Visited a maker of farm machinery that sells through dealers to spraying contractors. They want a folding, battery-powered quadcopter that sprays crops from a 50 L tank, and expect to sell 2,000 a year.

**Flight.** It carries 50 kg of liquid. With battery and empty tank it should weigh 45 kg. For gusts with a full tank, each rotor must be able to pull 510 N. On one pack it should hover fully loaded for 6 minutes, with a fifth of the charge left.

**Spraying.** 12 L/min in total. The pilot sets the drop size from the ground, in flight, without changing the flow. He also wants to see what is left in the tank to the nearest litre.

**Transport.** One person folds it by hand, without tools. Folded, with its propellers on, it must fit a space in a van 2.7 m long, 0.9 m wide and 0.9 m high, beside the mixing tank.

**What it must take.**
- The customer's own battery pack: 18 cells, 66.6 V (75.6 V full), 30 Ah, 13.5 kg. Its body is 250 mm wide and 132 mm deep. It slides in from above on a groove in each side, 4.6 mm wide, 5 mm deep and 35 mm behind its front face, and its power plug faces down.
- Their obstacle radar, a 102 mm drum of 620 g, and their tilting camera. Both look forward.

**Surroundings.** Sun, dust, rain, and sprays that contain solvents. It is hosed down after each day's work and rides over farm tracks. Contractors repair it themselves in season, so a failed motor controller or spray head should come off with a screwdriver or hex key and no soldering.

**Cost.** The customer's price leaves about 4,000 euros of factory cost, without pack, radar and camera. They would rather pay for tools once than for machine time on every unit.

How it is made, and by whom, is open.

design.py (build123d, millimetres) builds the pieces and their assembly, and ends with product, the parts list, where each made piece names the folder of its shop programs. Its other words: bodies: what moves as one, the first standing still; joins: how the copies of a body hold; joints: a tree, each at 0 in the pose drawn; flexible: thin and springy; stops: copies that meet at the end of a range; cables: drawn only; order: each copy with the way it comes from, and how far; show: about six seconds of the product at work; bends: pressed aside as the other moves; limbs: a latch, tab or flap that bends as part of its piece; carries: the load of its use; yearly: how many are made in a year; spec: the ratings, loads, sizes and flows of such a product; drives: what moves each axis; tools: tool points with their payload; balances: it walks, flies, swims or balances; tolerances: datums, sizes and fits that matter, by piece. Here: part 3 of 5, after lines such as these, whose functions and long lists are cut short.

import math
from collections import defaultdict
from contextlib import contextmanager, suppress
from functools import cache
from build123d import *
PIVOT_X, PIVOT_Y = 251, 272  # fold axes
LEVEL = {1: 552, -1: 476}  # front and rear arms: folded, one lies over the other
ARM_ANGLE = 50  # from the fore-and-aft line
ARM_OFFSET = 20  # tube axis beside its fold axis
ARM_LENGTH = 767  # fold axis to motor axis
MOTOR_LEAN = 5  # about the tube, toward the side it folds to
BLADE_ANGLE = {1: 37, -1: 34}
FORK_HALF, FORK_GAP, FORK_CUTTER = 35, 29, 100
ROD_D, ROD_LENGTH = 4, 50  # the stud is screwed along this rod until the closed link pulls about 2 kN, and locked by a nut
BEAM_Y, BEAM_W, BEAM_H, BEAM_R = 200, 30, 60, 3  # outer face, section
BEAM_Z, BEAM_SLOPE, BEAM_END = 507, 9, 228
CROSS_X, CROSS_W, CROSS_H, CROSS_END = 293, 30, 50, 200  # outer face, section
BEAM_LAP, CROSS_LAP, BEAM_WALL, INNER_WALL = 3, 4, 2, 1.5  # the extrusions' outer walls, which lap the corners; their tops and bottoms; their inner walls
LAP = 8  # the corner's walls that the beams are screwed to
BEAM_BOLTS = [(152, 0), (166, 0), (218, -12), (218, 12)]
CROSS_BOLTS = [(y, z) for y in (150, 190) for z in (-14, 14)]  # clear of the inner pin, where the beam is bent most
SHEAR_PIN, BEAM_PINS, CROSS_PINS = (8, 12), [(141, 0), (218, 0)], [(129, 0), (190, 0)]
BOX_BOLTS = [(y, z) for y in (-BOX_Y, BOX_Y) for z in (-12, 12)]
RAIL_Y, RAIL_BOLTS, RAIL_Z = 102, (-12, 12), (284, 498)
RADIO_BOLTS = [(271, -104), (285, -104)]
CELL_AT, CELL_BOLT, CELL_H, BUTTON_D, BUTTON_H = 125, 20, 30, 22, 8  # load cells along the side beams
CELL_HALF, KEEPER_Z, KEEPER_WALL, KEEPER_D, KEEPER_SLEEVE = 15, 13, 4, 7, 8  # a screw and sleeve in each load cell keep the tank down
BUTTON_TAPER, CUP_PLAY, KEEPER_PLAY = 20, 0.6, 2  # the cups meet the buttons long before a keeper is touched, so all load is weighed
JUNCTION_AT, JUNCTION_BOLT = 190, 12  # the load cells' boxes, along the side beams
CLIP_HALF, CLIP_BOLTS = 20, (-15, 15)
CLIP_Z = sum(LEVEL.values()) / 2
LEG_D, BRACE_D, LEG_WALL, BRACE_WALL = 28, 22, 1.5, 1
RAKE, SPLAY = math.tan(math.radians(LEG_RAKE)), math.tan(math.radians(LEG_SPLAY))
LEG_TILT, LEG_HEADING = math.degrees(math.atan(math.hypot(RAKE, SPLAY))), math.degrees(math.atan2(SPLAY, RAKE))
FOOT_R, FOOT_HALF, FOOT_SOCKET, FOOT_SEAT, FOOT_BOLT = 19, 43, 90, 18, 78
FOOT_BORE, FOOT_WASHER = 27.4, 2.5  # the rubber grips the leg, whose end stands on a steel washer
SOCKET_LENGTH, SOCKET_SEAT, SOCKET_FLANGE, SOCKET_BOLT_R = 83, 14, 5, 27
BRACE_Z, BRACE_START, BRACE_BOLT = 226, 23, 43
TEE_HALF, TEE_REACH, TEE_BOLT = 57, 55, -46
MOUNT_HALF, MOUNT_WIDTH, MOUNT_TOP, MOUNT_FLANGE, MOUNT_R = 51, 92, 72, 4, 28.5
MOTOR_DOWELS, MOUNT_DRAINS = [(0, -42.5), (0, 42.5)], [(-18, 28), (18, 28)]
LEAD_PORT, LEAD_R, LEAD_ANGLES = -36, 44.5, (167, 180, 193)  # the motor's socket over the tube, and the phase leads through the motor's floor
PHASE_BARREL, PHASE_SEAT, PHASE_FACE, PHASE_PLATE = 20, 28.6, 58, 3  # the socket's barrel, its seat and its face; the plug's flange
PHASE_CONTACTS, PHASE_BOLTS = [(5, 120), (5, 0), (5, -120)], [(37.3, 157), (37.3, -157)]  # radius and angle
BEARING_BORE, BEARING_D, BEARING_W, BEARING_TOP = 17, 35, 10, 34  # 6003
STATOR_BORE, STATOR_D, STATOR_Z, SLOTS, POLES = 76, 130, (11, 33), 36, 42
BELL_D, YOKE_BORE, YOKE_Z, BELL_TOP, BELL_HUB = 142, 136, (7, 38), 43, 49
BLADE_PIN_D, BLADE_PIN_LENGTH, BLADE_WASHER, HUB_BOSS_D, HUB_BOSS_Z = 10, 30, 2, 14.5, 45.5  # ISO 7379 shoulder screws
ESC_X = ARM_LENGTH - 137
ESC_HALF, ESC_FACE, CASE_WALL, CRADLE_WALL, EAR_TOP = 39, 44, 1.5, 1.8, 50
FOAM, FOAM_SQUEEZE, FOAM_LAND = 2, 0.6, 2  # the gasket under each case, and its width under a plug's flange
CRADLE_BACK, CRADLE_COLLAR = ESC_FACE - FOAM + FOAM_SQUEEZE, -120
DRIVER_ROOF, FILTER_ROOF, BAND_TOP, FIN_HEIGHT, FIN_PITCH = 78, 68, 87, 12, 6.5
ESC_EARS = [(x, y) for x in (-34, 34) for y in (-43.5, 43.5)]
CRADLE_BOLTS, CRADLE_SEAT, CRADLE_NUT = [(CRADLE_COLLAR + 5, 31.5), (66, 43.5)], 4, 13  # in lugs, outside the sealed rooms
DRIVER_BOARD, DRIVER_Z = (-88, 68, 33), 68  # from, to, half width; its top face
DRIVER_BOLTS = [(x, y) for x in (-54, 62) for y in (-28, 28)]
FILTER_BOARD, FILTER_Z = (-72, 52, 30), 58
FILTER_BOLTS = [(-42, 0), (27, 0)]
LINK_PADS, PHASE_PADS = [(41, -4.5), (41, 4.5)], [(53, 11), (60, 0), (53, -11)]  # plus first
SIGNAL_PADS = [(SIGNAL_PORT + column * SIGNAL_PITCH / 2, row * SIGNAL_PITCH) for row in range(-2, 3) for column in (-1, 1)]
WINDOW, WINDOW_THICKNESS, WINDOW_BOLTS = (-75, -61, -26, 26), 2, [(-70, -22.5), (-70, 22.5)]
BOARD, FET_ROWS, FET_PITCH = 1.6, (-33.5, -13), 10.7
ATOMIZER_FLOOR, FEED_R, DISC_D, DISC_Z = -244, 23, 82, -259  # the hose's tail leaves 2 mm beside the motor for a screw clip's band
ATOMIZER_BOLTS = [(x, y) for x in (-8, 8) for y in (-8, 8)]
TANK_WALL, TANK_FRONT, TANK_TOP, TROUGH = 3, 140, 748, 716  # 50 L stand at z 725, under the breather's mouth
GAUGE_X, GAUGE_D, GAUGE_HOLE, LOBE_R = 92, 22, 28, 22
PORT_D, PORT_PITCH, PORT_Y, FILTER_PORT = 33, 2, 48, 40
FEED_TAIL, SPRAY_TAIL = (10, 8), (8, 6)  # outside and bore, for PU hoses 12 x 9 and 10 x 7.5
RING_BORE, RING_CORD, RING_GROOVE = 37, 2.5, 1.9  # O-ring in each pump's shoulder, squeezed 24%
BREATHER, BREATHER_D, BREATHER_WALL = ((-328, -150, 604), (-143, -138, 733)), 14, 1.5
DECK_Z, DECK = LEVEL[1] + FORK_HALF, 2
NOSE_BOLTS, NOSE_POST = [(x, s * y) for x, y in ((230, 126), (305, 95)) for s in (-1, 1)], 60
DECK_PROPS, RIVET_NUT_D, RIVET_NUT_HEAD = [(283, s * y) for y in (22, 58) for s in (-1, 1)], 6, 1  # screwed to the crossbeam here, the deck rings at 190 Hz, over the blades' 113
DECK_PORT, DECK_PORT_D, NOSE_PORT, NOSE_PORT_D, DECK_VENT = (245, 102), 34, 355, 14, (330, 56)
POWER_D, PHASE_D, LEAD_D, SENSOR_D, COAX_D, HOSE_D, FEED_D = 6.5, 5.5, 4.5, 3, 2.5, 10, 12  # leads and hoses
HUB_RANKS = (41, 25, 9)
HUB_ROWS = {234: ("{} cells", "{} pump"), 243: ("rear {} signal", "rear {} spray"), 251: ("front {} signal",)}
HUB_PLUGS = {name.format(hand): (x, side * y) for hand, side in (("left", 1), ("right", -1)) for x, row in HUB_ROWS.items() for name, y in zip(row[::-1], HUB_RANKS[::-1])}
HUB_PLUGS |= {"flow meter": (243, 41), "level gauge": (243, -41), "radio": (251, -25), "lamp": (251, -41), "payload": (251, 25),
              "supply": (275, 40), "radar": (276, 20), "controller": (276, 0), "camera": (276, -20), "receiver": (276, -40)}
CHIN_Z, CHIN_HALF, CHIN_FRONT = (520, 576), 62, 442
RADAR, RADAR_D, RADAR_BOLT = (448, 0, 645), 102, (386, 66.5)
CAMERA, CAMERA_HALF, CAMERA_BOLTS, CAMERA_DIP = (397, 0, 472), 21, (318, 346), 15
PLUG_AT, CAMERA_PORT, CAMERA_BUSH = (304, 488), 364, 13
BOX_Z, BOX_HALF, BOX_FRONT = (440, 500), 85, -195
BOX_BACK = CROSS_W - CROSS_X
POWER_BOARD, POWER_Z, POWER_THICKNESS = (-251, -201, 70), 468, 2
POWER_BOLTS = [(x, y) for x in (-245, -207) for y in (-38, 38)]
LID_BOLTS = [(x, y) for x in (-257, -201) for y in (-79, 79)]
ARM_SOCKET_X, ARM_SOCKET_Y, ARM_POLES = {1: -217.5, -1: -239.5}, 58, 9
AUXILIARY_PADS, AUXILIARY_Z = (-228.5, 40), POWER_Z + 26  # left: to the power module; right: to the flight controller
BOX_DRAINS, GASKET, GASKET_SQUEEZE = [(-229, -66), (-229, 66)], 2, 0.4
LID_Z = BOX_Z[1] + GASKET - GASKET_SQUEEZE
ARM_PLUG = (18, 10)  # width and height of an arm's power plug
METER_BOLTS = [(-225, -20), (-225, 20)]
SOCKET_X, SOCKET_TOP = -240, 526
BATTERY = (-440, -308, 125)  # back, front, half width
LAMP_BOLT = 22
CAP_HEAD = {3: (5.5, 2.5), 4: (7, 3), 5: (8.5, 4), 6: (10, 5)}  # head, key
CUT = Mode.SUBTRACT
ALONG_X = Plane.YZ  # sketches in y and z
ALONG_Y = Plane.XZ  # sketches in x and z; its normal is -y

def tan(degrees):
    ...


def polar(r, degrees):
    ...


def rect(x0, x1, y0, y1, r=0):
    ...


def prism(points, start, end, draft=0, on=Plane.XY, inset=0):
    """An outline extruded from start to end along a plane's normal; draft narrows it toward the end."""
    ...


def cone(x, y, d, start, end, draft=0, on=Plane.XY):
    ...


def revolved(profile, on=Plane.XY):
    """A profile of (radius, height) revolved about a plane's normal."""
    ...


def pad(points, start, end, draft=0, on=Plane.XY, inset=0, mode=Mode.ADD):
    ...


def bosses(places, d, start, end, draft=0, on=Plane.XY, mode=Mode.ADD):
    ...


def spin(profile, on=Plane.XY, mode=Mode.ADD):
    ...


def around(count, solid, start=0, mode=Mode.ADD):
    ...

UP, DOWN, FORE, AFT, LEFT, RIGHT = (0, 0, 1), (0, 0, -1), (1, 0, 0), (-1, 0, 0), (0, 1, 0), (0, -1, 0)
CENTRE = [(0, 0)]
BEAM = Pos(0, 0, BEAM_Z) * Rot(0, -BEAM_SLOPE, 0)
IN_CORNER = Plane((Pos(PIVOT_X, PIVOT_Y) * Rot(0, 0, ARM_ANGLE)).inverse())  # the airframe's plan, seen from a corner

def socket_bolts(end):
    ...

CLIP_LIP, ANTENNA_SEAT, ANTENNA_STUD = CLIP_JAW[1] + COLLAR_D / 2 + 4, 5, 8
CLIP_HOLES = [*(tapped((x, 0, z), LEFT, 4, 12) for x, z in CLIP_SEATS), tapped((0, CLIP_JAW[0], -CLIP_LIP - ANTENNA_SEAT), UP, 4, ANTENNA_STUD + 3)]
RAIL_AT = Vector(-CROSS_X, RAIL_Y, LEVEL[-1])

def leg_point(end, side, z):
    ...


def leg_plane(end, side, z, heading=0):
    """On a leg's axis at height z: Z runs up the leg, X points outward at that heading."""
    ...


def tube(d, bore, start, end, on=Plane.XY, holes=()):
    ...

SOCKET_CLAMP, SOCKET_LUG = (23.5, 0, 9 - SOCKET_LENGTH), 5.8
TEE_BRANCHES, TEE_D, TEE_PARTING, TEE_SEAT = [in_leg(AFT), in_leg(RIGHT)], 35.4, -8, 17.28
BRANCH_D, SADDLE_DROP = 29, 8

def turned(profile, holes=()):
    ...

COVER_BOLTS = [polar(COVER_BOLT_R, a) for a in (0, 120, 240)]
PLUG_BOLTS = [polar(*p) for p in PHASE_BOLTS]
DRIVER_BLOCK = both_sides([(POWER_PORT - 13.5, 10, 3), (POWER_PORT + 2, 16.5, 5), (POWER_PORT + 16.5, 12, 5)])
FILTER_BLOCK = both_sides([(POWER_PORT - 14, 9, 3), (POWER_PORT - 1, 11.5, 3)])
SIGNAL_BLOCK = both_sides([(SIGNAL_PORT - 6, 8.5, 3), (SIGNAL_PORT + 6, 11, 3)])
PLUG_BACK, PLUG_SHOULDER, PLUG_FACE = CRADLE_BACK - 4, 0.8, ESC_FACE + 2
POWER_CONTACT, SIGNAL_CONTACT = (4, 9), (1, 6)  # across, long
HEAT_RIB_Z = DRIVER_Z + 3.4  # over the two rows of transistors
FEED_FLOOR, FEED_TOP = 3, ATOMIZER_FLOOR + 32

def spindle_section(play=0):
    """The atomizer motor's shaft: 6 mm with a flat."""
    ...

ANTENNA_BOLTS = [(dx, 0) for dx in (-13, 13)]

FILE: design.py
def deck_way(plug):
    """Where the lead of that plug goes through the deck."""
    x, y = HUB_PLUGS[plug]
    return x, math.copysign(DECK_PORT[1] + 6.5 * (HUB_RANKS.index(abs(y)) - 1), y)


THIN_LEADS = ("cells", "flow meter", "level gauge", "radio", "payload")
SUPPLY_WAY, COAX_WAY = (DECK_PORT[0], DECK_PORT[1] + 12.2), (DECK_PORT[0] + 12, DECK_PORT[1])
NOSE_WAYS = {"radar": (2.4, LEAD_D), "camera": (-2.8, SENSOR_D)}


def lead_seal(d, ways):
    """A bung, bedded in the deck with sealant, that grips each lead in a way of its own. It is slit to each way with a knife."""
    r = d / 2
    with BuildPart() as bung:
        spin([(0, 2), (r + 1.2, 2), (r + 1.5, 0), (r + 0.3, 0), (r + 0.2, -DECK - 1), (r - 0.6, -DECK - 2.5), (0, -DECK - 2.5)])
        add([cone(x, y, lead - 0.2, -DECK - 3, 3) for x, y, lead in ways], mode=CUT)
    return bung.part


def make_harness_seal(side):
    plugs = [plug for plug, (x, y) in HUB_PLUGS.items() if x in HUB_ROWS and side * y > 0]
    ways = [(*deck_way(plug), SENSOR_D if plug.endswith(THIN_LEADS) else LEAD_D) for plug in plugs]
    ways += [(x, side * y, d) for (x, y), d in ((SUPPLY_WAY, LEAD_D), (COAX_WAY, COAX_D))]
    return lead_seal(DECK_PORT_D, [(x - DECK_PORT[0], y - side * DECK_PORT[1], d) for x, y, d in ways])


def make_nose_seal():
    return lead_seal(NOSE_PORT_D, [(0, y, d) for y, d in NOSE_WAYS.values()])


BOX_WALL, NUT_SEAT = 2.8, 2.7


def back_pins(wall, level):
    """The holes for the screws that come through a crossbeam."""
    return [cone(y, level + z, 4.6, wall, wall + 4, 1, ALONG_X) for y, z in BOX_BOLTS]


def screw_posts(places, floor, top, screw):
    """Posts on a box's floor, cored from below, with a pilot hole for a thread-forming screw."""
    grip = 3.8 * screw
    bosses(places, 2.4 * screw + 0.6, floor + 1, top, 0.6)
    bosses(places, 0.82 * screw, top, top - grip, 0.6, mode=CUT)
    bosses(places, 1.3 * screw + 0.2, floor, top - grip - 2, 0.6, mode=CUT)


CHIN_PLAN, RADAR_BOLTS = rect(CROSS_X - 6, CHIN_FRONT, -CHIN_HALF, CHIN_HALF, 4), [(RADAR_BOLT[0], s * RADAR_BOLT[1]) for s in (1, -1)]


def chin_body(wall=0):
    side = [(CROSS_X, CHIN_Z[0]), (398, CHIN_Z[0], 8), (428, 545, 6), (CHIN_FRONT + 5, 590), (CROSS_X - 0.8 * (wall > 0), 590)]
    return prism(CHIN_PLAN, CHIN_Z[1] + (wall > 0), CHIN_Z[0] - 1, 1.5, inset=wall * 0.99) & prism(side, -90, 90, on=ALONG_Y, inset=wall)


def make_chin():
    """Reaches forward from the crossbeam under the radar, and carries the camera."""
    with BuildPart() as chin:
        add(chin_body())
        add(chin_body(BOX_WALL), mode=CUT)
        add([prism(rect(x - 4, x + 4, math.copysign(CHIN_HALF - 1.5, y), y + math.copysign(4, y), 2), CHIN_Z[1], CHIN_Z[1] - 13, 1) for x, y in RADAR_BOLTS])  # ears for the radar
        bosses(RADAR_BOLTS, 2.9, CHIN_Z[1], CHIN_Z[1] - 13, 0.6, mode=CUT)
        bosses([(x, 0) for x in CAMERA_BOLTS], 7, CHIN_Z[0] + 1, CHIN_Z[0] + 8, 1)
        bosses([(x, 0) for x in CAMERA_BOLTS], 2.3, CHIN_Z[0], CHIN_Z[0] + 8, mode=CUT)
        bosses([(CAMERA_PORT, 0)], CAMERA_BUSH - 0.4, CHIN_Z[0] + 1, CHIN_Z[0] - 3, 1)  # keeps the camera's lead off the bracket's edge
        bosses([(CAMERA_PORT, 0)], 9, CHIN_Z[0] - 3, CHIN_Z[0] + 4, mode=CUT)
        add([prism(rect(CROSS_X + 1, 396, s * 29, s * 31.2), CHIN_Z[0] + 1, CHIN_Z[0] + 12, 1) for s in (1, -1)])
        add(back_pins(CROSS_X, LEVEL[1]), mode=CUT)
    return chin.part


SHEET, BEND_R = 2, 2
CAMERA_WEB = (297, 396)
CHEEK = [(CAMERA_WEB[0], 478, 5), (345, 462, 10), (388, 446, 8), (412, 462, 8), (414, 494, 8), (CAMERA_WEB[1], 506, 4)]  # its free edge


def make_camera_bracket():
    top, outer = CHIN_Z[0], CAMERA_HALF + SHEET
    with BuildPart() as bracket:
        section = [(-outer, 430), (outer, 430), (outer, top, BEND_R + SHEET), (-outer, top, BEND_R + SHEET)]
        pad(section, 290, 420, on=ALONG_X)
        pad([(-CAMERA_HALF, 420), (CAMERA_HALF, 420), (CAMERA_HALF, top - SHEET, BEND_R), (-CAMERA_HALF, top - SHEET, BEND_R)], 280, 430, on=ALONG_X, mode=CUT)
        pad([(CAMERA_WEB[0], top), *CHEEK, (CAMERA_WEB[1], top)], -30, 30, on=ALONG_Y, mode=Mode.INTERSECT)
        bosses([(CAMERA[0], CAMERA[2]), PLUG_AT], 4.5, -30, 30, on=ALONG_Y, mode=CUT)
        bosses([(x, 0) for x in CAMERA_BOLTS], 3.4, top - 3, top + 1, mode=CUT)
        bosses([(CAMERA_PORT, 0)], CAMERA_BUSH, top - 3, top + 1, mode=CUT)
    return bracket.part


BOX_PLAN = rect(BOX_BACK - 7, BOX_FRONT, -BOX_HALF, BOX_HALF, 5)


def box_body(wall=0):
    side = [(BOX_BACK, BOX_Z[0]), (BOX_FRONT + 9, BOX_Z[0]), (BOX_FRONT + 9, 520), (BOX_BACK - 0.9 * (wall > 0), 520)]
    return prism(BOX_PLAN, BOX_Z[1] + (wall > 0), BOX_Z[0] - 1, 1.2, inset=wall * 0.99) & prism(side, -90, 90, on=ALONG_Y, inset=wall)


PLUG_WAY, PLUG_SILL, PLUG_SEAL = 22.5, POWER_Z - 3, 4  # half its width, its floor, and its rubber's thickness


def cable_ways():
    x = AUXILIARY_PADS[0]
    return [prism(rect(x - PLUG_WAY, x + PLUG_WAY, s * 76, s * 92), BOX_Z[1] + 1, PLUG_SILL, 1) for s in (1, -1)]


def make_plug_seal():
    """Fills a side of the box round two arm plugs and a lead. X runs along the wall, Y up, Z inward."""
    x, (width, height), top, base = AUXILIARY_PADS[0], ARM_PLUG, BOX_Z[1], POWER_Z + POWER_THICKNESS
    low = PLUG_WAY - (top + 1 - PLUG_SILL) * tan(1)
    with BuildPart() as seal:
        pad([(-low, PLUG_SILL), (low, PLUG_SILL), (PLUG_WAY, top), (-PLUG_WAY, top)], 0, PLUG_SEAL)
        for middle in ARM_SOCKET_X.values():
            pad(rect(middle - x - width / 2, middle - x + width / 2, base + 0.2, base + height, 1.5), 0, PLUG_SEAL, inset=0.35, mode=CUT)
        bosses([(0, AUXILIARY_Z)], 4.5, 0, PLUG_SEAL, mode=CUT)
    return seal.part


def make_power_box():
    """Houses the distribution board under the battery's plug."""
    with BuildPart() as box:
        add(box_body())
        add(box_body(BOX_WALL), mode=CUT)
        add([*cable_ways(), *back_pins(BOX_BACK, LEVEL[-1])], mode=CUT)
        screw_posts(POWER_BOLTS, BOX_Z[0], POWER_Z, 2.9)
        for x, y in LID_BOLTS[:2]:  # the rear posts join the square corners fully
            pad(rect(BOX_BACK + 1, x, y - math.copysign(3.6, y), math.copysign(BOX_HALF - 1.5, y)), BOX_Z[0] + 1, BOX_Z[1], 0.6)
        screw_posts(LID_BOLTS, BOX_Z[0], BOX_Z[1], 3.5)
        bosses(METER_BOLTS, 4.5, BOX_Z[0] - 1, BOX_Z[0] + 4, mode=CUT)
        bosses(BOX_DRAINS, 3, BOX_Z[0] - 1, BOX_Z[0] + 4, mode=CUT)
    return box.part


SOCKET_PLAN = rect(SOCKET_X - 10, SOCKET_X + 10, -30, 30, 3)
LID_PLAN, LID = rect(BOX_BACK + 0.3, BOX_FRONT, -BOX_HALF, BOX_HALF, 5), 2.5


def make_power_lid():
    with BuildPart() as lid:
        pad(LID_PLAN, 0, LID, 1.5)
        pad(SOCKET_PLAN, 2, 7, 2, inset=-2.8)
        pad(SOCKET_PLAN, 0, 7, 1, inset=-0.5, mode=CUT)
        add([prism(rect(BOX_BACK + 3, BOX_FRONT - 3, y - 0.8, y + 0.8), 2, 7, 1) for y in (-68, -45, 45, 68)])  # ribs keep it flat on the gasket
        bosses(LID_BOLTS, 3.8, -1, 3, mode=CUT)
    return lid.part


def make_lid_gasket():
    """Lies under the whole lid and grips the battery socket."""
    with BuildPart() as gasket:
        pad([(x, y) if x < SOCKET_X else (x, y, r) for x, y, r in LID_PLAN], 0, GASKET)
        pad(SOCKET_PLAN, 0, GASKET, inset=0.3, mode=CUT)
        bosses(LID_BOLTS, 3.5, 0, GASKET, mode=CUT)
    return gasket.part


# ---------------------------------------------------------------- standard parts

BUTTON_HEAD = {2.5: (4.7, 1.5), 3: (5.7, 2), 4: (7.6, 2.5), 5: (9.5, 3), 6: (10.5, 4)}
PAN_HEAD = {2.9: (5.5, 2.4), 3.5: (6.6, 2.9)}  # head, height


def key_socket(key, top, depth):
    pad([polar(key / math.sqrt(3), 60 * k) for k in range(6)], top + 0.1, top - depth, mode=CUT)

def shank(d, length):
    return [(0, -length), (0.39 * d, -length), (d / 2, 0.12 * d - length), (d / 2, 0)]


def make_cap_screw(d, length):
    head, key = CAP_HEAD[d]
    with BuildPart() as screw:
        spin([*shank(d, length), (head / 2, 0), (head / 2, 0.9 * d), (0.45 * head, d), (0, d)])
        key_socket(key, d, 0.55 * d)
    return screw.part


def make_button_screw(d, length):
    head, key = BUTTON_HEAD[d]
    with BuildPart() as screw:
        spin([*shank(d, length), (head / 2, 0), (head / 2, 0.08 * d), (0.42 * head, 0.3 * d), (0.2 * head, 0.55 * d), (0, 0.55 * d)])
        key_socket(key, 0.55 * d, 0.33 * d)
    return screw.part


def make_tapping_screw(d, length):
    head, height = PAN_HEAD[d]
    return turned([(0, -length), (0.1 * d, -length), (d / 2, 0.8 * d - length), (d / 2, 0), (head / 2, 0), (head / 2, 0.55 * height), (0.33 * head, height), (0, height)])


def make_lock_nut():
    with BuildPart() as nut:
        with BuildSketch():
            RegularPolygon(3.5, 6, major_radius=False)
        extrude(amount=3.2)
        bosses(CENTRE, 6.6, 3.2, 5, 15)
        bosses(CENTRE, 4, 0, 5, mode=CUT)
    return nut.part


def make_coiled_pin(d, length):
    """As it sits in its hole; free, it is 0.2 to 0.4 larger."""
    return turned([(0.3 * d, 0), (0.42 * d, 0), (d / 2, 0.1 * d), (d / 2, length - 0.1 * d), (0.42 * d, length), (0.3 * d, length)])


def make_o_ring():
    with BuildPart() as ring:
        Torus((RING_BORE + RING_CORD) / 2, RING_CORD / 2)
    return ring.part


def make_ring(bore, d, width):
    return tube(d, bore, 0, width)


def make_cover_post():
    with BuildPart() as post:
        pad([polar(5.5 / math.sqrt(3), 60 * k) for k in range(6)], 0, NOSE_POST)
        bosses(CENTRE, 3, NOSE_POST, NOSE_POST + 6)
        bosses(CENTRE, 3, 0, 8, mode=CUT)
    return post.part


def make_grommet(d, bore, panel, lip):
    r, flange = d / 2, d / 2 + 2.5
    return turned([(bore / 2, 2, 0.4), (flange, 2, 0.8), (flange, 0, 0.8), (r, 0), (r, -panel), (r + lip, -panel, 0.4), (r + lip, -panel - 2, 0.8), (bore / 2, -panel - 2, 0.4)])


def make_circlip(groove, width, lug):
    """DIN 471, 1 thick, as it sits in its groove."""
    inner, eye = groove / 2, 3.35
    with BuildPart() as clip:
        with BuildSketch():
            with Locations((0, 0.2 * width)):
                Circle(inner + 0.8 * width)
            with Locations((-eye, -0.6 * inner), (eye, -0.6 * inner)):
                Rectangle(3.4, inner + lug, align=(Align.CENTER, Align.MAX))
            Circle(inner + lug, mode=Mode.INTERSECT)
            Circle(inner, mode=CUT)
            Rectangle(3.3, 2 * inner + lug, align=(Align.CENTER, Align.MAX), mode=CUT)
            down = math.sqrt((inner + lug - 1.7) ** 2 - eye ** 2)
            with Locations((-eye, -down), (eye, -down)):
                Circle(0.85, mode=CUT)
        extrude(amount=1)
    return clip.part


def make_shoulder_screw():
    top = BLADE_PIN_LENGTH + 7
    with BuildPart() as screw:
        spin([(0, -13), (3.25, -13), (4, -12.25), (4, -2.8), (3.1, -2.8), (3.1, 0), (4.7, 0), (4.99, 0.3), (4.99, BLADE_PIN_LENGTH), (8, BLADE_PIN_LENGTH), (8, top - 0.6), (7.4, top), (0, top)])
        key_socket(5, top, 4.2)
    return screw.part


def make_wrapped_bush(bore, d, length):
    return turned([(bore / 2, 0), (d / 2 - 0.2, 0), (d / 2, 0.6), (d / 2, length - 0.6), (d / 2 - 0.2, length), (bore / 2, length)])


def make_rod(d, start, end):
    return turned([(0, start), (d / 2 - 0.3, start), (d / 2, start + 0.3), (d / 2, end - 0.3), (d / 2 - 0.3, end), (0, end)])


def make_dowel(d, length):
    return turned([(0, 0), (0.4 * d, 0), (d / 2, 0.1 * d), (d / 2, length - 0.1 * d), (0.4 * d, length), (0, length)])


def make_rivet_nut():
    """Drawn before it is set."""
    return turned([(2, RIVET_NUT_HEAD), (4.5, RIVET_NUT_HEAD), (4.5, 0), (RIVET_NUT_D / 2, 0), (RIVET_NUT_D / 2, -9.5), (RIVET_NUT_D / 2 - 0.5, -10), (2, -10), (2, -5.5), (2.2, -5.5), (2.2, 0)])


def make_link_nut():
    with BuildPart() as nut:
        with BuildSketch():
            RegularPolygon(3.5, 6, major_radius=False)
        extrude(amount=3.2)
        bosses(CENTRE, ROD_D, 0, 3.2, mode=CUT)
    return nut.part


# ---------------------------------------------------------------- bought units

def make_stator():
    """Laminations with a coil on each tooth."""
    low, high = STATOR_Z
    with BuildPart() as stator:
        add(tube(92, STATOR_BORE, low, high))
        tooth = prism([(45, -1.8), (63, -1.8), (63, -4.6), (STATOR_D / 2 - 0.2, -4.6), (STATOR_D / 2, 0), (STATOR_D / 2 - 0.2, 4.6), (63, 4.6), (63, 1.8), (45, 1.8)], low, high)
        around(SLOTS, tooth + prism([(47, -3.6), (62.5, -4.9), (62.5, 4.9), (47, 3.6)], low - 2.5, high + 2))
    return stator.part


def make_magnet_ring():
    with BuildPart() as ring:
        add(tube(BELL_D, YOKE_BORE, *YOKE_Z))
        around(POLES, prism(rect(STATOR_D / 2 + 0.6, YOKE_BORE / 2 + 0.3, -4, 4), STATOR_Z[0] - 0.5, STATOR_Z[1] + 0.5))
    return ring.part


def make_thermal_pad():
    """As it sits, squeezed by 0.5."""
    with BuildPart() as sheet:
        pad(rect(FET_ROWS[0] - 5, FET_ROWS[1] + 5, -32, 32, 2), HEAT_RIB_Z - 1, HEAT_RIB_Z)
    return sheet.part


def sealed_plug(block, contacts, contact):
    """Sits in a cradle's back, its flange on the gasket. The leads' crimped contacts, each with a wire seal, are clipped in before it is pressed home."""
    d, length = contact
    with BuildPart() as plug:
        pad(block, CRADLE_BACK, PLUG_BACK, 0.6, inset=-0.02)
        pad(block, CRADLE_BACK, ESC_FACE, inset=-PLUG_SHOULDER)
        pad(block, ESC_FACE, PLUG_FACE, inset=-PLUG_SHOULDER - FOAM_LAND)
        bosses(contacts, d, PLUG_FACE, PLUG_FACE + length)
    return plug.part


def board_socket(block, contacts, contact, top):
    """On the back of a board: it mates as the case goes on, and keeps its plug down."""
    (d, length), back = contact, top - BOARD
    with BuildPart() as socket:
        pad(block, back, back - 3)
        bosses(contacts, d + 2.8, back, PLUG_FACE + 0.2)
        bosses(contacts, d, back, top + 1)
        bosses(contacts, d + 0.05, PLUG_FACE, PLUG_FACE + length + 0.5, mode=CUT)
    return socket.part


DRIVER_CONTACTS, FILTER_CONTACTS, SIGNAL_CONTACTS = (DRIVER_BLOCK, LINK_PADS + PHASE_PADS, POWER_CONTACT), (FILTER_BLOCK, LINK_PADS, POWER_CONTACT), (SIGNAL_BLOCK, SIGNAL_PADS, SIGNAL_CONTACT)
PHASE_PINS, PHASE_BACK, PHASE_AXIS = [(LEAD_PORT + x, y) for x, y in (polar(*p) for p in PHASE_CONTACTS)], PHASE_SEAT - 3, [(LEAD_PORT, 0)]


def make_motor_socket():
    """Stands in the mount; its flange is clocked by the mount's end wall. The motor plugs in as it is lowered onto its dowels."""
    with BuildPart() as socket:
        bosses(PHASE_AXIS, PHASE_BARREL - 0.1, PHASE_BACK, PHASE_SEAT)
        pad(rect(LEAD_PORT - 11.8, LEAD_PORT + 11, -11, 11, 2), PHASE_SEAT, PHASE_SEAT + 2.5)
        spin([(0, PHASE_SEAT), (9.3, PHASE_SEAT), (9.3, PHASE_FACE - 1.5), (8.3, PHASE_FACE), (0, PHASE_FACE)], Plane((LEAD_PORT, 0, 0)))
        bosses(PHASE_PINS, POWER_CONTACT[0] + 0.05, PHASE_FACE, PHASE_FACE - POWER_CONTACT[1] - 1, mode=CUT)
    return socket.part


def make_motor_plug():
    """Screwed under the motor's floor, on the ends of the stator's leads; its skirt closes over the socket."""
    under, face = MOUNT_TOP - PHASE_PLATE, PHASE_FACE + 0.5
    with BuildPart() as plug:
        pad(rect(LEAD_PORT - 11.5, LEAD_PORT + 6, -18.5, 18.5, 3), under, MOUNT_TOP)
        bosses(PHASE_AXIS, PHASE_BARREL + 2, under, face - 12)
        bosses(PHASE_AXIS, 19, face, face - 12, mode=CUT)
        bosses(PHASE_PINS, POWER_CONTACT[0], face, face - POWER_CONTACT[1])
        bosses(PLUG_BOLTS, 3.4, under, MOUNT_TOP, mode=CUT)
    return plug.part


SPIN_MOTOR, SPIN_LENGTH, M12_PLUG = ATOMIZER_FLOOR + FEED_FLOOR, 58, 48


def make_atomizer_motor():
    """Its socket is in its top."""
    top = SPIN_MOTOR + SPIN_LENGTH
    with BuildPart() as motor:
        spin([(3.05, SPIN_MOTOR - 2), (6.4, SPIN_MOTOR - 2), (6.4, SPIN_MOTOR), (16, SPIN_MOTOR), (16, top, 2), (0, top), (0, ATOMIZER_FLOOR + 20), (3.05, ATOMIZER_FLOOR + 20)])
        bosses(ATOMIZER_BOLTS, 3, SPIN_MOTOR, SPIN_MOTOR + 7, mode=CUT)
        bosses(CENTRE, 12, top, top - 8, mode=CUT)
    return motor.part


def make_atomizer_spindle():
    with BuildPart() as spindle:
        add(spindle_section())
        bosses(CENTRE, 3, DISC_Z, DISC_Z + 8, mode=CUT)
    return spindle.part


VALVE_AT, VALVE_PLATE, VALVE_BARB = (-8, 56), 2, 30


def make_spray_valve():
    x, y = VALVE_AT
    with BuildPart() as valve:
        spin([(0, -12), (13, -12, 2), (13, 18), (16, 18), (16, 82, 3), (7, 82), (7, 80), (0, 80)], Plane((x, y, 0)))
        pad([(-40, 39.6, 2), (40, 39.6, 2), (40, 48, 3), (x, 66, 10), (-40, 48, 3)], EAR_TOP, EAR_TOP + VALVE_PLATE)
        bosses([(y, 0)], SPRAY_TAIL[0], x - VALVE_BARB, x + VALVE_BARB, on=ALONG_X)
        bosses([(y, 0)], SPRAY_TAIL[1], x - VALVE_BARB, x + VALVE_BARB, on=ALONG_X, mode=CUT)
        bosses(ESC_EARS, 3.8, EAR_TOP - 1, EAR_TOP + 3, mode=CUT)
    return valve.part


PUMP_OUTLET, PUMP_PLUG = (-52, 36), 66  # along the pump from its shoulder


def make_pump():
    """Z runs outward from the manifold; the outlet points along -X."""
    ribs = [p for z in range(52, 92, 8) for p in ((29, z), (32, z), (32, z + 3), (29, z + 3))]
    with BuildPart() as pump:
        spin([(11, -16), (PORT_D / 2 - 1, -16), (PORT_D / 2, -15), (PORT_D / 2, 0), (29, 0, 2), (29, 16), (24, 16), (24, 20), (36, 20, 4), (36, 46, 2), (29, 46), *ribs, (29, 96), (34, 96), (34, 108, 6), (0, 108),
              (0, 42), (31, 42), (31, 24), (11, 24)])
        spin(rect(RING_BORE / 2 - 0.4, RING_BORE / 2 + RING_CORD + 0.5, 0, RING_GROOVE), mode=CUT)
        around(12, prism(rect(28, 31, -2, 2), 2, 15))  # union nut
        around(4, cone(37, 0, 9, 34, 50), 45)
        bosses([(0, PUMP_OUTLET[1])], FEED_TAIL[0], -32, PUMP_OUTLET[0], on=ALONG_X)
        bosses([(0, PUMP_OUTLET[1])], FEED_TAIL[1], -28, PUMP_OUTLET[0], on=ALONG_X, mode=CUT)
        bosses([(0, PUMP_PLUG)], 16, -36, 36, on=ALONG_Y)
        for s in (1, -1):
            bosses([(0, PUMP_PLUG)], 12, s * 36, s * 28, on=ALONG_Y, mode=CUT)
        bosses(CENTRE, 8.1, 41, 60, mode=CUT)
    return pump.part


def make_outlet_filter():
    """Z runs outward from the manifold. Unscrewed, it drains the tank. The mesh on its cage is left out."""
    end = -FILTER_PORT - 24
    with BuildPart() as cage:
        spin([(11.5, end), (12.5, end), (13.3, end + 1), (13.3, -16), (PORT_D / 2 - 1, -16), (PORT_D / 2, -15), (PORT_D / 2, 0), (25, 0), (25, 12, 3), (0, 12), (0, 8), (11.5, 8)])
        spin(rect(RING_BORE / 2 - 0.4, RING_BORE / 2 + RING_CORD + 0.5, 0, RING_GROOVE), mode=CUT)
        around(12, prism(rect(24, 27, -2, 2), 1, 10))  # grip
        around(4, prism(rect(5, 15, -6.5, 6.5), end + 9, -22), mode=CUT)
    return cage.part


def make_pump_impeller():
    with BuildPart() as impeller:
        spin([(0, 30), (4, 30), (6, 38), (28, 38), (28, 41), (4, 41), (4, 60), (0, 60)])
        around(6, prism([(8, -1), (27, 5), (26.5, 7), (8, 1)], 26, 39))
    return impeller.part


def make_pump_plug():
    return turned([(0, -7), (6, -7), (6, 0), (7.5, 0), (7.5, 6), (3.5, 8), (3.5, 26), (8, 26), (8, 40), (9.5, 40), (9.5, M12_PLUG, 2), (0, M12_PLUG)])


def make_level_gauge():
    with BuildPart() as gauge:
        r, grip = GAUGE_D / 2, TANK_WALL + 4.2
        spin([(0, -470), (9, -470, 3), (9, -440), (4, -440), (4, -16), (r - 1, -16), (r + 0.7, -grip - 1), (r + 0.7, -grip), (r, -grip), (r, 0), (23, 0), (23, 5), (17, 6), (16.5, 20, 2), (0, 20)])
        around(4, cone(22, 0, 9, 0, 4), 15)
    return gauge.part


def make_vent_valve():
    """Lets air into the tank, and no liquid out."""
    stem = BREATHER_D / 2 - BREATHER_WALL + 0.2
    return turned([(2.5, -4), (BREATHER_D / 2, -4, 1), (BREATHER_D / 2, 0), (stem, 0), (stem, 12), (stem - 1, 15), (0, 15), (0, 12), (2.5, 12)])


def make_load_cell():
    with BuildPart() as cell:
        pad(rect(-31, 31, -CELL_HALF, CELL_HALF, 3), 0, CELL_H - BUTTON_H)
        bosses([(0, KEEPER_Z)], 4, CELL_HALF, CELL_HALF - 12, on=ALONG_Y, mode=CUT)
        pad(rect(-27, -23, -20, -13.5), 6, 18, mode=CUT)
        bosses(CENTRE, BUTTON_D, CELL_H - BUTTON_H, CELL_H, BUTTON_TAPER)
        bosses([(-CELL_BOLT, 0), (CELL_BOLT, 0)], 4, 0, 13, mode=CUT)
    return cell.part


def make_junction_box():
    with BuildPart() as box:
        pad(rect(-23, 23, -14, 14, 2), 0, 12)
        pad(rect(-23.5, 23.5, -14.5, 14.5, 2), 12, 21, 4)
        bosses([(-JUNCTION_BOLT, 0), (JUNCTION_BOLT, 0)], 4, 0, 12, mode=CUT)
    return box.part


METER_IN, METER_OUT, METER_Z = (-190, 18), (-228, 54), -20


def make_flow_meter():
    with BuildPart() as meter:
        pad(rect(-248, -204, -40, 40, 8), 0, -36)
        for s in (1, -1):
            bosses([(-226, s * 20)], 34, -36, -40, 20)
            bosses([(s * METER_IN[1], METER_Z)], FEED_TAIL[0], -206, METER_IN[0], on=ALONG_X)
            bosses([(METER_OUT[0], METER_Z)], SPRAY_TAIL[0], -s * 38, -s * METER_OUT[1], on=ALONG_Y)
            bosses([(s * METER_IN[1], METER_Z)], FEED_TAIL[1], METER_OUT[0] - 4, METER_IN[0], on=ALONG_X, mode=CUT)
            bosses([(METER_OUT[0], METER_Z)], SPRAY_TAIL[1], -s * METER_IN[1], -s * METER_OUT[1], on=ALONG_Y, mode=CUT)
        bosses(METER_BOLTS, 4, 0, -10, mode=CUT)
    return meter.part


def button_stem():
    return prism(rect(-412, -394, 455, 485), 0, -6, on=ALONG_Y) + prism(rect(-414, -392, 453, 487), -6, -9, on=ALONG_Y)


def make_battery():
    back, front, half = BATTERY
    bottom, neck = RAIL_Z
    with BuildPart() as pack:
        pad(rect(back, front, -half, half, 6), bottom, neck)
        add(Pos(0, -half) * button_stem(), mode=CUT)
        add([prism(rect(x - 2.3, x + 2.3, s * 120, s * 130), bottom - 1, neck) for x in (-343.2, -364, -428) for s in (1, -1)], mode=CUT)
        add([prism(rect(front - 2, front + 1, y - 2, y + 2), bottom - 1, neck - 30) for y in (-80, -50, -20, 20, 50, 80)], mode=CUT)
        pad(rect(back - 20, front, -half - 7, half + 7, 10), neck, neck + 24)
        pad(rect(back - 19, front - 22, -half - 6, half + 6, 18), neck + 24, neck + 70, 3)
        pad(rect(back - 8, back + 32, -70, 70, 8), neck + 71, neck + 44, 3, mode=CUT)  # grip
        pad(rect(back - 16, back + 22, -half + 1, half - 1, 5), neck - 70, neck)
        pad(rect(front - 40, SOCKET_X + 14, -48, 48, 10), SOCKET_TOP + 1, neck + 66, 4)  # plug; the rails bear the weight
        pad(rect(SOCKET_X - 6, SOCKET_X + 6, -25, 25), SOCKET_TOP, SOCKET_TOP + 19.5, mode=CUT)
        bosses([(x, s * 88) for x in (back + 22, front - 21) for s in (1, -1)], 40, bottom, bottom - 30, 3)
        under, face = LEVEL[-1] - CROSS_H / 2 - 0.02, -CROSS_X
        pad([(front - 1, 515), (face, 515), (face, under), (face + 3.7, under), (face - 1, under - 12), (face - 2.3, under - 12), (face - 2.3, 507), (front - 1, 507)], -12, 12, on=ALONG_Y)  # latch tongue
    return pack.part


def make_battery_button():
    """The red release on the battery's side."""
    with BuildPart() as button:
        pad([(-434, 494, 2), (-388, 494, 2), (-388, 438, 8), (-426, 438, 22), (-434, 460, 20)], 0, 5, 10, ALONG_Y)
        add(button_stem())
    return button.part


def make_battery_socket():
    with BuildPart() as socket:
        pad(SOCKET_PLAN, POWER_Z + POWER_THICKNESS, SOCKET_TOP)
        add([prism(rect(SOCKET_X - 6, SOCKET_X + 6, y - 0.75, y + 0.75), SOCKET_TOP, SOCKET_TOP + 18) for y in range(-24, 25, 6)])
    return socket.part


SOCKET_MOUTH, PLUG_END = 14, 42  # outward from an arm's pads


def plug_nose():
    return prism([(-7.5, 1.5), (7.5, 1.5), (7.5, 6), (5, 8.5), (-7.5, 8.5)], -SOCKET_MOUTH, -4, on=ALONG_Y)


def make_arm_socket():
    width, height = ARM_PLUG
    with BuildPart() as socket:
        pad(rect(-width / 2, width / 2, -5, SOCKET_MOUTH), 0, height)
        add(plug_nose(), mode=CUT)
        bosses([(-ARM_POLES / 2, 0), (ARM_POLES / 2, 0)], 4, 0, -POWER_THICKNESS - 1)
    return socket.part


def make_arm_plug():
    width, height = ARM_PLUG
    with BuildPart() as plug:
        pad(rect(-width / 2, width / 2, 0.2, height, 1.5), -SOCKET_MOUTH, -PLUG_END, on=ALONG_Y)
        add(plug_nose())
    return plug.part


def make_radar():
    x, _, z = RADAR
    axis, r = Plane((x, 0, z), x_dir=FORE, z_dir=LEFT), RADAR_D / 2
    with BuildPart() as radar:
        spin([(0, -72), (r, -72, 2), (r, -62), (r - 1.5, -62), (r - 1.5, -60), (r - 0.5, -60), (r - 0.5, -44), (r - 1.5, -42), (r - 1.5, 60), (r + 2, 60), (r + 2, 63), (r + 5, 63), (r + 5, 76, 3), (0, 76)], axis)
        bosses([polar(r - 10, a) for a in (35, 125, 215, 305)], 5, -73, -69, on=axis, mode=CUT)
        add([axis.location * Rot(0, 0, a) * prism(rect(r, r + 6.5, -1.5, 1.5), 64, 72.5) for a in range(-120, 76, 15)])  # ribs on the motor's cap
        add([axis.location * Rot(0, 0, a) * cone(0, -52, 4, r - 2, r + 1, on=ALONG_X) for a in range(-105, 196, 60)], mode=CUT)  # the radome's screws
        for s in (1, -1):
            pad([(378, CHIN_Z[1]), (436, CHIN_Z[1]), (436, 590, 4), (414, 606, 6), (414, 654, 4), (388, 656, 6), (376, 610, 6)], -s * 72.6, -s * 86, on=ALONG_Y)
            pad(rect(400, 414, 630, 652), -s * 70, -s * 73, on=ALONG_Y)
            pad(rect(378, 436, s * 47, s * 74), CHIN_Z[1], CHIN_Z[1] + 4)
        bosses(RADAR_BOLTS, 3.8, CHIN_Z[1], CHIN_Z[1] + 5, mode=CUT)
    return radar.part


def make_camera_head():
    side = [(-24, -24, 8), (16, -35, 4), (32, -26, 3), (26, 24, 4), (-4, 30, 6), (-24, 16, 8)]
    with BuildPart() as head:
        pad(side, 0.5 - CAMERA_HALF, CAMERA_HALF - 0.5, on=ALONG_Y)
        spin([(0, 20), (13, 20), (13, 35, 1), (10, 35), (9, 33), (0, 34)], Plane((0, 0, -6), z_dir=FORE))
        pad(rect(-17, 17, 12, 18, 1), 20, 36, on=ALONG_X)  # sun shade
        bosses(CENTRE, 10.1, -30, 30, on=ALONG_Y, mode=CUT)
    return head.part


def make_camera_axle():
    with BuildPart() as axle:
        bosses(CENTRE, 10, -CAMERA_HALF, CAMERA_HALF, on=ALONG_Y)
        for s in (1, -1):
            bosses(CENTRE, 4, s * CAMERA_HALF, s * (CAMERA_HALF - 9), on=ALONG_Y, mode=CUT)
    return axle.part


def make_payload_plug():
    """Z runs out from the camera bracket."""
    with BuildPart() as plug:
        pad(rect(-42, 7, -8, 8, 4), 0, 14)
        bosses([(-30, 0)], 17, 14, 36)
        bosses([(-30, 0)], 11, 36, 58)
        add(revolved([(0, 0), (6, 0), (6, 24), (3, 26), (3, 36), (0, 36)], Plane((-30, 0, 25), z_dir=RIGHT)))
        bosses(CENTRE, 4, 0, 9, mode=CUT)
    return plug.part


LAMP_FACE = Plane((28, 0, -38), x_dir=LEFT, z_dir=(1, 0, -tan(12)))
LAMP_LEDS = [(x * 16.3, y * 7.5) for x in range(-3, 4) for y in (-1, 1)]


def lens_root():
    return prism(rect(-44, 44, -4, 4), -2, -4, on=LAMP_FACE) + prism(rect(-46, 46, -6, 6), -4, -5.5, on=LAMP_FACE)


def make_lamp():
    with BuildPart() as lamp:
        pad([(-68, -24, 5), (68, -24, 5), (74, 22, 5), (-74, 22, 5)], 0, -24, 8, LAMP_FACE)
        pad(rect(-74, 74, 19, 22), -4, 9, on=LAMP_FACE)  # visor
        add([prism(rect(x - 1, x + 1, -17, 15), -22, -32, on=LAMP_FACE) for x in range(-60, 61, 10)])
        pad(rect(-62, 62, -18, 17, 4), 0, -2, on=LAMP_FACE, mode=CUT)
        add(lens_root(), mode=CUT)
        pad([(-LAMP_BOLT - 6, 0), (LAMP_BOLT + 6, 0), (LAMP_BOLT + 6, -12), (24, -22), (0, -22), (-LAMP_BOLT - 6, -12)], -20, 20, on=ALONG_Y)
        bosses(CENTRE, BRACE_D, -30, 30, on=ALONG_Y, mode=CUT)
        bosses([(-LAMP_BOLT, 0), (LAMP_BOLT, 0)], 4, 0, -10, mode=CUT)
    return lamp.part


def make_lamp_lenses():
    with BuildPart() as lenses:
        bosses(LAMP_LEDS, 15.6, -2, 0.5, 10, LAMP_FACE)
        pad(rect(-49, 49, -7.5, 7.5), -2, -1.5, on=LAMP_FACE)
        add(lens_root())
    return lenses.part


def make_antenna():
    with BuildPart() as antenna:
        spin([(0, 0), (26, 0), (26, 4), (24.8, 4), (22.8, 40, 4), (0, 41)])
        bosses(ANTENNA_BOLTS, 3, 0, 8, mode=CUT)
        spin(rect(RING_BORE / 2 - 0.4, RING_BORE / 2 + RING_CORD + 0.5, 0, RING_GROOVE), mode=CUT)  # an O-ring seals it on the tower
    return antenna.part


def make_rod_antenna():
    return turned([(0, ANTENNA_STUD), (2, ANTENNA_STUD), (2, 0), (8.5, 0), (8, -19, 2), (4.8, -22), (4.4, -119, 3), (0, -119)])


def make_radio():
    with BuildPart() as radio:
        pad(rect(264, 292, -141, -96, 4), -12, -112)
        pad(rect(265, 291, -111, -98, 3), 0, -13)
        pad(rect(290, 295, -135, -102, 2), -50, -108)
        bosses(RADIO_BOLTS, 3, 0, -12, mode=CUT)
    return radio.part


def make_module(length, width, height, inlet=None):
    """A cased electronic unit with a row of keyed sockets in its top, and perhaps one more for its own supply."""
    with BuildPart() as module:
        pad(rect(-length / 2, length / 2, -width / 2, width / 2, 3), 0, height, 3)
        add([prism(rect(x - 3, x + 3, y - 4.5, y + 4.5), height - 4, height + 1) for x, y in [(0, -width / 4), (0, 0), (0, width / 4), *([inlet] if inlet else [])]], mode=CUT)
    return module.part


def make_cap_seal():
    """As it sits, squeezed by 20%."""
    return tube(182, 172, -1.2, 1.2)


# ---------------------------------------------------------------- places, in the order of assembly

# Every machine screw that has no lock nut goes in with medium threadlocker.
at, bodies, steps = defaultdict(list), defaultdict(list, frame=[]), [[]]
joins, joints, stops, limbs, drives, cables = [], [], [], [], [], []
HERE = Location()
CORNERS = {"front left": (1, 1), "front right": (1, -1), "rear left": (-1, 1), "rear right": (-1, -1)}


def point(frame, p=(0, 0, 0)):
    return [round(v, 3) for v in (frame * Pos(*p)).position]


def way(frame, v):
    return [round(c, 5) for c in (frame * Pos(*v)).position - frame.position]


def place(name, frame, body="frame"):
    at[name].append(frame)
    bodies[body].append(f"{name}-{len(at[name])}")
    return bodies[body][-1]


def put(copies, side=None, travel=60, **more):
    steps[-1].append({"put": copies, **({"from": list(side), "travel": travel} if side else {}), **more})
    return copies


def fit(name, frame, side=None, travel=60, body="frame"):
    """Places a copy, and brings it in from that side of its own axes."""
    return put([place(name, frame, body)], side and way(frame, side), travel)[0]


@contextmanager
def group(name, side=None, travel=60, **more):
    steps.append([])
    yield
    inner = steps.pop()
    steps[-1].append({"group": name, "steps": inner})
    put(["@" + name], side, travel, **more)


def fasten(name, frame, seats, out, body="frame", travel=None):
    """Screws or nuts on those seats; out is the way their heads face."""
    copies = [place(name, frame * Plane(Vector(p), z_dir=out).location, body) for p in seats]
    return put(copies, way(frame, out), travel or float(name.rpartition("x")[2]) + 6)


def cross_bolt(name, frame, middles, along, half, body="frame"):
    along = Vector(along).normalized()
    fasten(name, frame, [Vector(p) + along * half for p in middles], along, body)
    fasten("Lock nut", frame, [Vector(p) - along * half for p in middles], -along, body, 14)


def hinge(name, on, frame, p, axis, **more):
    joints.append({"name": name, "type": "hinge", "on": on, "moves": name, "at": point(frame, p), "axis": way(frame, axis), **more})


def airframe(end, side):
    """The plan of one corner at its arm's level; Z points down where the corner is turned over."""
    return Plane((0, 0, LEVEL[end]), x_dir=(end, 0, 0), z_dir=(0, 0, end * side)).location


def fork_frame(end, side):
    return airframe(end, side) * IN_CORNER.location.inverse()


def root_frame(end, side):
    return fork_frame(end, side) * Pos(0, -ARM_OFFSET)


def arm_frame(end, side):
    return root_frame(end, side) * Rot(90 - 90 * end * side, 0, 0)


def tube_frame(end, side):
    return arm_frame(end, side) * Rot(-MOTOR_LEAN * end * side, 0, 0)


def mount_frame(end, side):
    return tube_frame(end, side) * Pos(ARM_LENGTH, 0)


def motor_frame(end, side):
    return mount_frame(end, side) * Pos(0, 0, MOUNT_TOP)


def case_frame(end, side, hand):
    """hand: 1 on the arm's left, looking outward, and -1 on its right. The front cases are not rolled with their motors, so that they pass over the rear corners."""
    return (arm_frame if end > 0 else tube_frame)(end, side) * Pos(ESC_X, 0) * Rot(-90 * hand, 0, 0)


def blade_turn(end, side):
    return -end * side * (ARM_ANGLE + BLADE_ANGLE[end])


def beam_top(x, side):
    """On a side beam; -Y points outward."""
    return Pos(0, side * (BEAM_Y - BEAM_W / 2)) * BEAM * Pos(x, 0, BEAM_H / 2) * Rot(0, 0, 90 + 90 * side)


def pivot_frame(end, side):
    return Pos(end * PIVOT_X, side * PIVOT_Y, LEVEL[end])


def press_in(copies, host):
    joins.extend([copy, host, "press"] for copy in copies)


def build_corner(end, side):
    with group(f"corner {len(at['Corner bracket']) + 1}", (0, side, 0), 120):
        corner = fit("Corner bracket", fork_frame(end, side))
        press_in([fit("Pivot bush", pivot_frame(end, side) * Rot(turn, 0, 0) * Pos(0, 0, FORK_GAP), UP, 20) for turn in (0, 180)], corner)
    fasten("Screw M6x12", airframe(end, side), [(CROSS_X - CROSS_LAP, y, z) for y, z in CROSS_BOLTS], AFT, travel=46)
    press_in(fasten("Shear pin", airframe(end, side), [(CROSS_X + LAP - SHEAR_PIN[1], y, z) for y, z in CROSS_PINS], FORE, travel=22), corner)


def build_frame():
    beam = fit("Front crossbeam", Pos(CROSS_X - CROSS_W / 2, 0, LEVEL[1]))
    joins.extend([nut, beam, "crimp"] for nut in fasten("Rivet nut", HERE, [(x, y, LEVEL[1] + CROSS_H / 2) for x, y in DECK_PROPS], UP, travel=18))
    for side in (1, -1):
        build_corner(1, side)
    for side in (1, -1):
        fit("Left beam" if side > 0 else "Right beam", Pos(0, side * (BEAM_Y - BEAM_W / 2)) * BEAM, (0, -side, 0), 50)
    with group("rear end", AFT, 150):
        fit("Rear crossbeam", Pos(CROSS_W / 2 - CROSS_X, 0, LEVEL[-1]))
        for side in (1, -1):
            build_corner(-1, side)
    for end, side in CORNERS.values():
        fasten("Screw M6x10", airframe(end, side), [(x, BEAM_Y - BEAM_LAP, z) for x, z in BEAM_BOLTS], RIGHT, travel=46)
    for corner, (end, side) in zip([f"Corner bracket-{k}" for k in range(1, 5)], CORNERS.values()):
        press_in(fasten("Shear pin", airframe(end, side), [(x, BEAM_Y + LAP - SHEAR_PIN[1], z) for x, z in BEAM_PINS], LEFT, travel=22), corner)
    for side in (1, -1):
        clip = Pos(0, side * BEAM_Y, CLIP_Z) * Rot(0, 0, 90 - 90 * side)
        fit("Arm clip", clip, LEFT)
        fasten("Screw M4x12", clip, [(0, -BEAM_LAP, BEAM_Z - CLIP_Z + z) for z in CLIP_BOLTS], RIGHT, travel=46)
        fit("Rod antenna", clip * Pos(CLIP_HOLES[-1]["at"]), DOWN, 20)
        for name, x, half in (("Load cell", CELL_AT, CELL_BOLT), ("Load cell", -CELL_AT, CELL_BOLT), ("Junction box", JUNCTION_AT, JUNCTION_BOLT)):
            fit(name, beam_top(x, side), UP, 20)
            fasten("Screw M4x12", beam_top(x, side), [(s * half, 0, -BEAM_WALL) for s in (1, -1)], DOWN, travel=76)
        fit("Left battery rail" if side > 0 else "Right battery rail", Pos(RAIL_AT.X, side * RAIL_AT.Y, RAIL_AT.Z), AFT)
        fasten("Screw M5x16", HERE, [(CROSS_LAP - CROSS_X, side * RAIL_Y, LEVEL[-1] + z) for z in RAIL_BOLTS], FORE, travel=46)


def box_bolts(screw, face, wall, level):
    """Hold a box against the front face of a crossbeam."""
    fasten(screw, HERE, [(face - wall, y, level + z) for y, z in BOX_BOLTS], AFT, travel=46)
    fasten("Lock nut", HERE, [(face + NUT_SEAT, y, level + z) for y, z in BOX_BOLTS], FORE, travel=12)


def plug_frame(end, side):
    return Pos(ARM_SOCKET_X[end], side * ARM_SOCKET_Y, POWER_Z + POWER_THICKNESS) * Rot(0, 0, 90 - 90 * side)


def build_power_box():
    with group("power box", FORE, 90):
        box = fit("Power box", HERE)
        fit("Flow meter", Pos(0, 0, BOX_Z[0]), DOWN, 20)
        fasten("Screw M4x10", HERE, [(x, y, BOX_Z[0] + BOX_WALL) for x, y in METER_BOLTS], UP, travel=70)
    box_bolts("Screw M4x12", BOX_BACK, INNER_WALL, LEVEL[-1])
    with group("distribution board", UP, 60):
        plate = fit("Distribution board", Pos(0, 0, POWER_Z))
        sockets = [fit("Battery socket", HERE, UP, 20), *(fit("Arm socket", plug_frame(*signs), UP, 20) for signs in CORNERS.values())]
        joins.extend([plate, socket, "solder"] for socket in sockets)
    fasten("Tapping screw 2.9x9.5", HERE, [(x, y, POWER_Z + POWER_THICKNESS) for x, y in POWER_BOLTS], UP, travel=80)
    for side in (1, -1):
        wall = Plane((AUXILIARY_PADS[0], side * BOX_HALF, 0), x_dir=(side, 0, 0), z_dir=(0, -side, 0)).location
        joins.append([fit("Plug seal", wall, LEFT, 45), box, "glue"])
    for end, side in sorted(CORNERS.values()):  # the rear plugs come round the corners, before the front ones are in their way
        put([place("Arm plug", plug_frame(end, side))], path=[[0, side * 24.5, 0], *([[40, 0, 0]] if end < 0 else []), [0, 0, 90]])
    fit("Lid gasket", Pos(0, 0, BOX_Z[1]), UP, 60)
    fit("Power lid", Pos(0, 0, LID_Z), UP, 60)
    fasten("Tapping screw 3.5x13", HERE, [(x, y, LID_Z + LID) for x, y in LID_BOLTS], UP)


def tee_frame(end, side):
    return leg_plane(end, side, BRACE_Z).location

def build_leg(end, side):
    foot, socket = leg_plane(end, side, FOOT_R).location, leg_plane(end, side, LEVEL[end] - FORK_HALF, LEG_HEADING).location
    leg = fit("Front leg" if end > 0 else "Rear leg", foot * Pos(0, 0, FOOT_SEAT))
    fit("Brace tee A" if end * side > 0 else "Brace tee B", tee_frame(end, side), DOWN, 280)
    cross_bolt("Button screw M4x40", tee_frame(end, side), [(0, 0, TEE_BOLT)], (0, end * side, 0), TEE_SEAT)
    fit("Foot washer", foot * Pos(0, 0, FOOT_SEAT - FOOT_WASHER), DOWN, 15)
    fit("Foot", foot, DOWN, 90)
    cross_bolt("Button screw M4x40", foot, [(0, 0, FOOT_BOLT)], (0, end * side, 0), TEE_SEAT)
    joins.append([fit("Leg socket", socket, UP, 90), leg, "clamp"])
    cross_bolt("Button screw M4x20", socket, [SOCKET_CLAMP], LEFT, SOCKET_LUG)


def build_landing_gear():
    for name, (end, side) in CORNERS.items():
        with group(name + " leg", DOWN, 100):
            build_leg(end, side)
        fasten("Screw M4x12", HERE, [(end * x, side * y, LEVEL[end] - FORK_HALF - SOCKET_FLANGE) for x, y in socket_bolts(end)], DOWN)
    for s in (1, -1):
        fit("Side brace", Pos((leg_point(1, s, BRACE_Z) + leg_point(-1, s, BRACE_Z)) / 2), (0, s * SPLAY, -1), 25)
        fit("Cross brace", Pos(leg_point(s, 1, BRACE_Z).X, 0, BRACE_Z) * Rot(0, 0, 90), (0, -s * RAKE, -1), 25)
    for end, side in CORNERS.values():
        middle = Pos(leg_point(end, side, BRACE_Z)) * Pos(0, 0, (BRANCH_D - BRACE_D) / 4)
        places, half = [(-end * BRACE_BOLT, 0), (0, -side * BRACE_BOLT)], (BRANCH_D + BRACE_D) / 4
        for x, y in places:  # each comes from outside, past the leaning leg
            put([place("Button screw M4x35", middle * Pos(x, y, half))], path=[[0, 0, 36], [0, side * 150, 0] if x else [end * 150, 0, 0]])
        fasten("Lock nut", middle, [(x, y, -half) for x, y in places], DOWN, travel=16)


def build_motor(name, motor, spinning):
    arm, rotor = name + " arm", name + " rotor"
    base = fit("Motor base", motor, body=arm)
    press_in(put([place("Motor dowel", motor * Pos(x, y, -MOUNT_FLANGE), arm) for x, y in MOTOR_DOWELS], way(motor, DOWN), 12), base)
    inner = []
    for z in (BEARING_TOP - BEARING_W, 0):
        rings = put([place("Bearing outer ring", motor * Pos(0, 0, z), arm), place("Bearing inner ring", motor * Pos(0, 0, z), rotor)], way(motor, DOWN), 45)
        joins.append([rings[0], base, "press"])
        inner.append(rings[1])
        if z:
            fit("Bearing spacer", motor * Pos(0, 0, BEARING_W), DOWN, 35, arm)
            fit("Inner spacer", motor * Pos(0, 0, BEARING_W), DOWN, 35, rotor)
    stator = fit("Stator", motor, UP, 40, arm)
    with group(name + " bell", way(motor, UP), 60):  # with its shaft and magnets it is balanced to grade G 6.3, by epoxy putty under the spokes
        bell = fit("Motor bell", spinning, body=rotor)
        shaft = fit("Motor shaft", spinning, UP, 65, rotor)
        magnets = fit("Magnet ring", spinning, DOWN, 50, rotor)
    clip = fit("Circlip", motor * Pos(0, 0, -1), DOWN, 12, rotor)
    fit("Bearing cover", motor, DOWN, 15, arm)
    fasten("Button screw M3x8", motor, [(x, y, -2.5) for x, y in COVER_BOLTS], DOWN, arm)
    fit("Motor plug", motor * Pos(0, 0, -MOUNT_TOP), DOWN, 15, arm)
    fasten("Button screw M3x8", motor, [(x, y, -PHASE_PLATE) for x, y in PLUG_BOLTS], DOWN, arm)
    joins.extend([[stator, base, "glue"], [shaft, bell, "press"], [magnets, bell, "glue"], [clip, shaft, "snap"], *([ring, shaft, "press"] for ring in inner)])
    hinge(rotor, arm, motor, (0, 0, BEARING_TOP), UP)
    drives.append({"joint": rotor, "by": [stator, magnets], "rated": 14, "peak": 27, "speed": 19500})  # the controllers' limit, 3250 rpm


def build_controller(name, end, side, tube_copy):
    """The arm's leads are drawn out through the cradles' backs and clipped into the plugs. Then either case goes on and off by its four screws, with no lead on it."""
    arm, left, right = name + " arm", case_frame(end, side, 1), case_frame(end, side, -1)
    cradles = [fit("Filter cradle", left, UP, 40, arm), fit("Controller cradle", right, UP, 40, arm)]
    joins.extend([half, tube_copy, "clamp"] for half in cradles)
    for frame in (left, right):
        fasten("Tapping screw 2.9x16", frame, [(x, y, CRADLE_SEAT) for x, y in CRADLE_BOLTS], UP, arm, 65)
    for kind, frame, half in zip(("Filter", "Driver"), (left, right), cradles):
        joins.append([fit(kind + " gasket", frame * Pos(0, 0, CRADLE_BACK), UP, 15, arm), half, "glue"])
        press_in([fit(plug, frame, UP, 20, arm) for plug in (kind + " plug", "Signal plug")], half)

    def fit_board(kind, frame, top, bolts, signal_socket):
        with group(f"{name} {kind.lower()} board", way(frame, DOWN), 40):
            plate = fit(kind + " board", frame * Pos(0, 0, top - BOARD), body=arm)
            joins.extend([plate, fit(socket, frame, DOWN, 12, arm), "solder"] for socket in (kind + " socket", signal_socket))
        fasten("Screw M3x6", frame, [(x, y, top - BOARD) for x, y in bolts], DOWN, arm, 35)

    with group(name + " filter", way(left, UP), 30):
        fit("Filter case", left, body=arm)
        fit_board("Filter", left, FILTER_Z, FILTER_BOLTS, "Spray socket")
    with group(name + " driver", way(right, UP), 30):
        case = fit("Driver case", right, body=arm)
        joins.extend([[fit("Lamp window", right, UP, 15, arm), case, "glue"], [fit("Thermal pad", right, DOWN, 35, arm), case, "glue"]])
        fasten("Button screw M2.5x6", right, [(x, y, DRIVER_ROOF + WINDOW_THICKNESS) for x, y in WINDOW_BOLTS], UP, arm)
        fit_board("Driver", right, DRIVER_Z, DRIVER_BOLTS, "Signal socket")
    if end < 0:
        fit("Spray valve", left, UP, 100, arm)
    fasten("Tapping screw 3.5x16", left, [(x, y, EAR_TOP + VALVE_PLATE * (end < 0 < y)) for x, y in ESC_EARS], UP, arm, 60)
    fasten("Tapping screw 3.5x16", right, [(x, y, EAR_TOP) for x, y in ESC_EARS], UP, arm, 60)
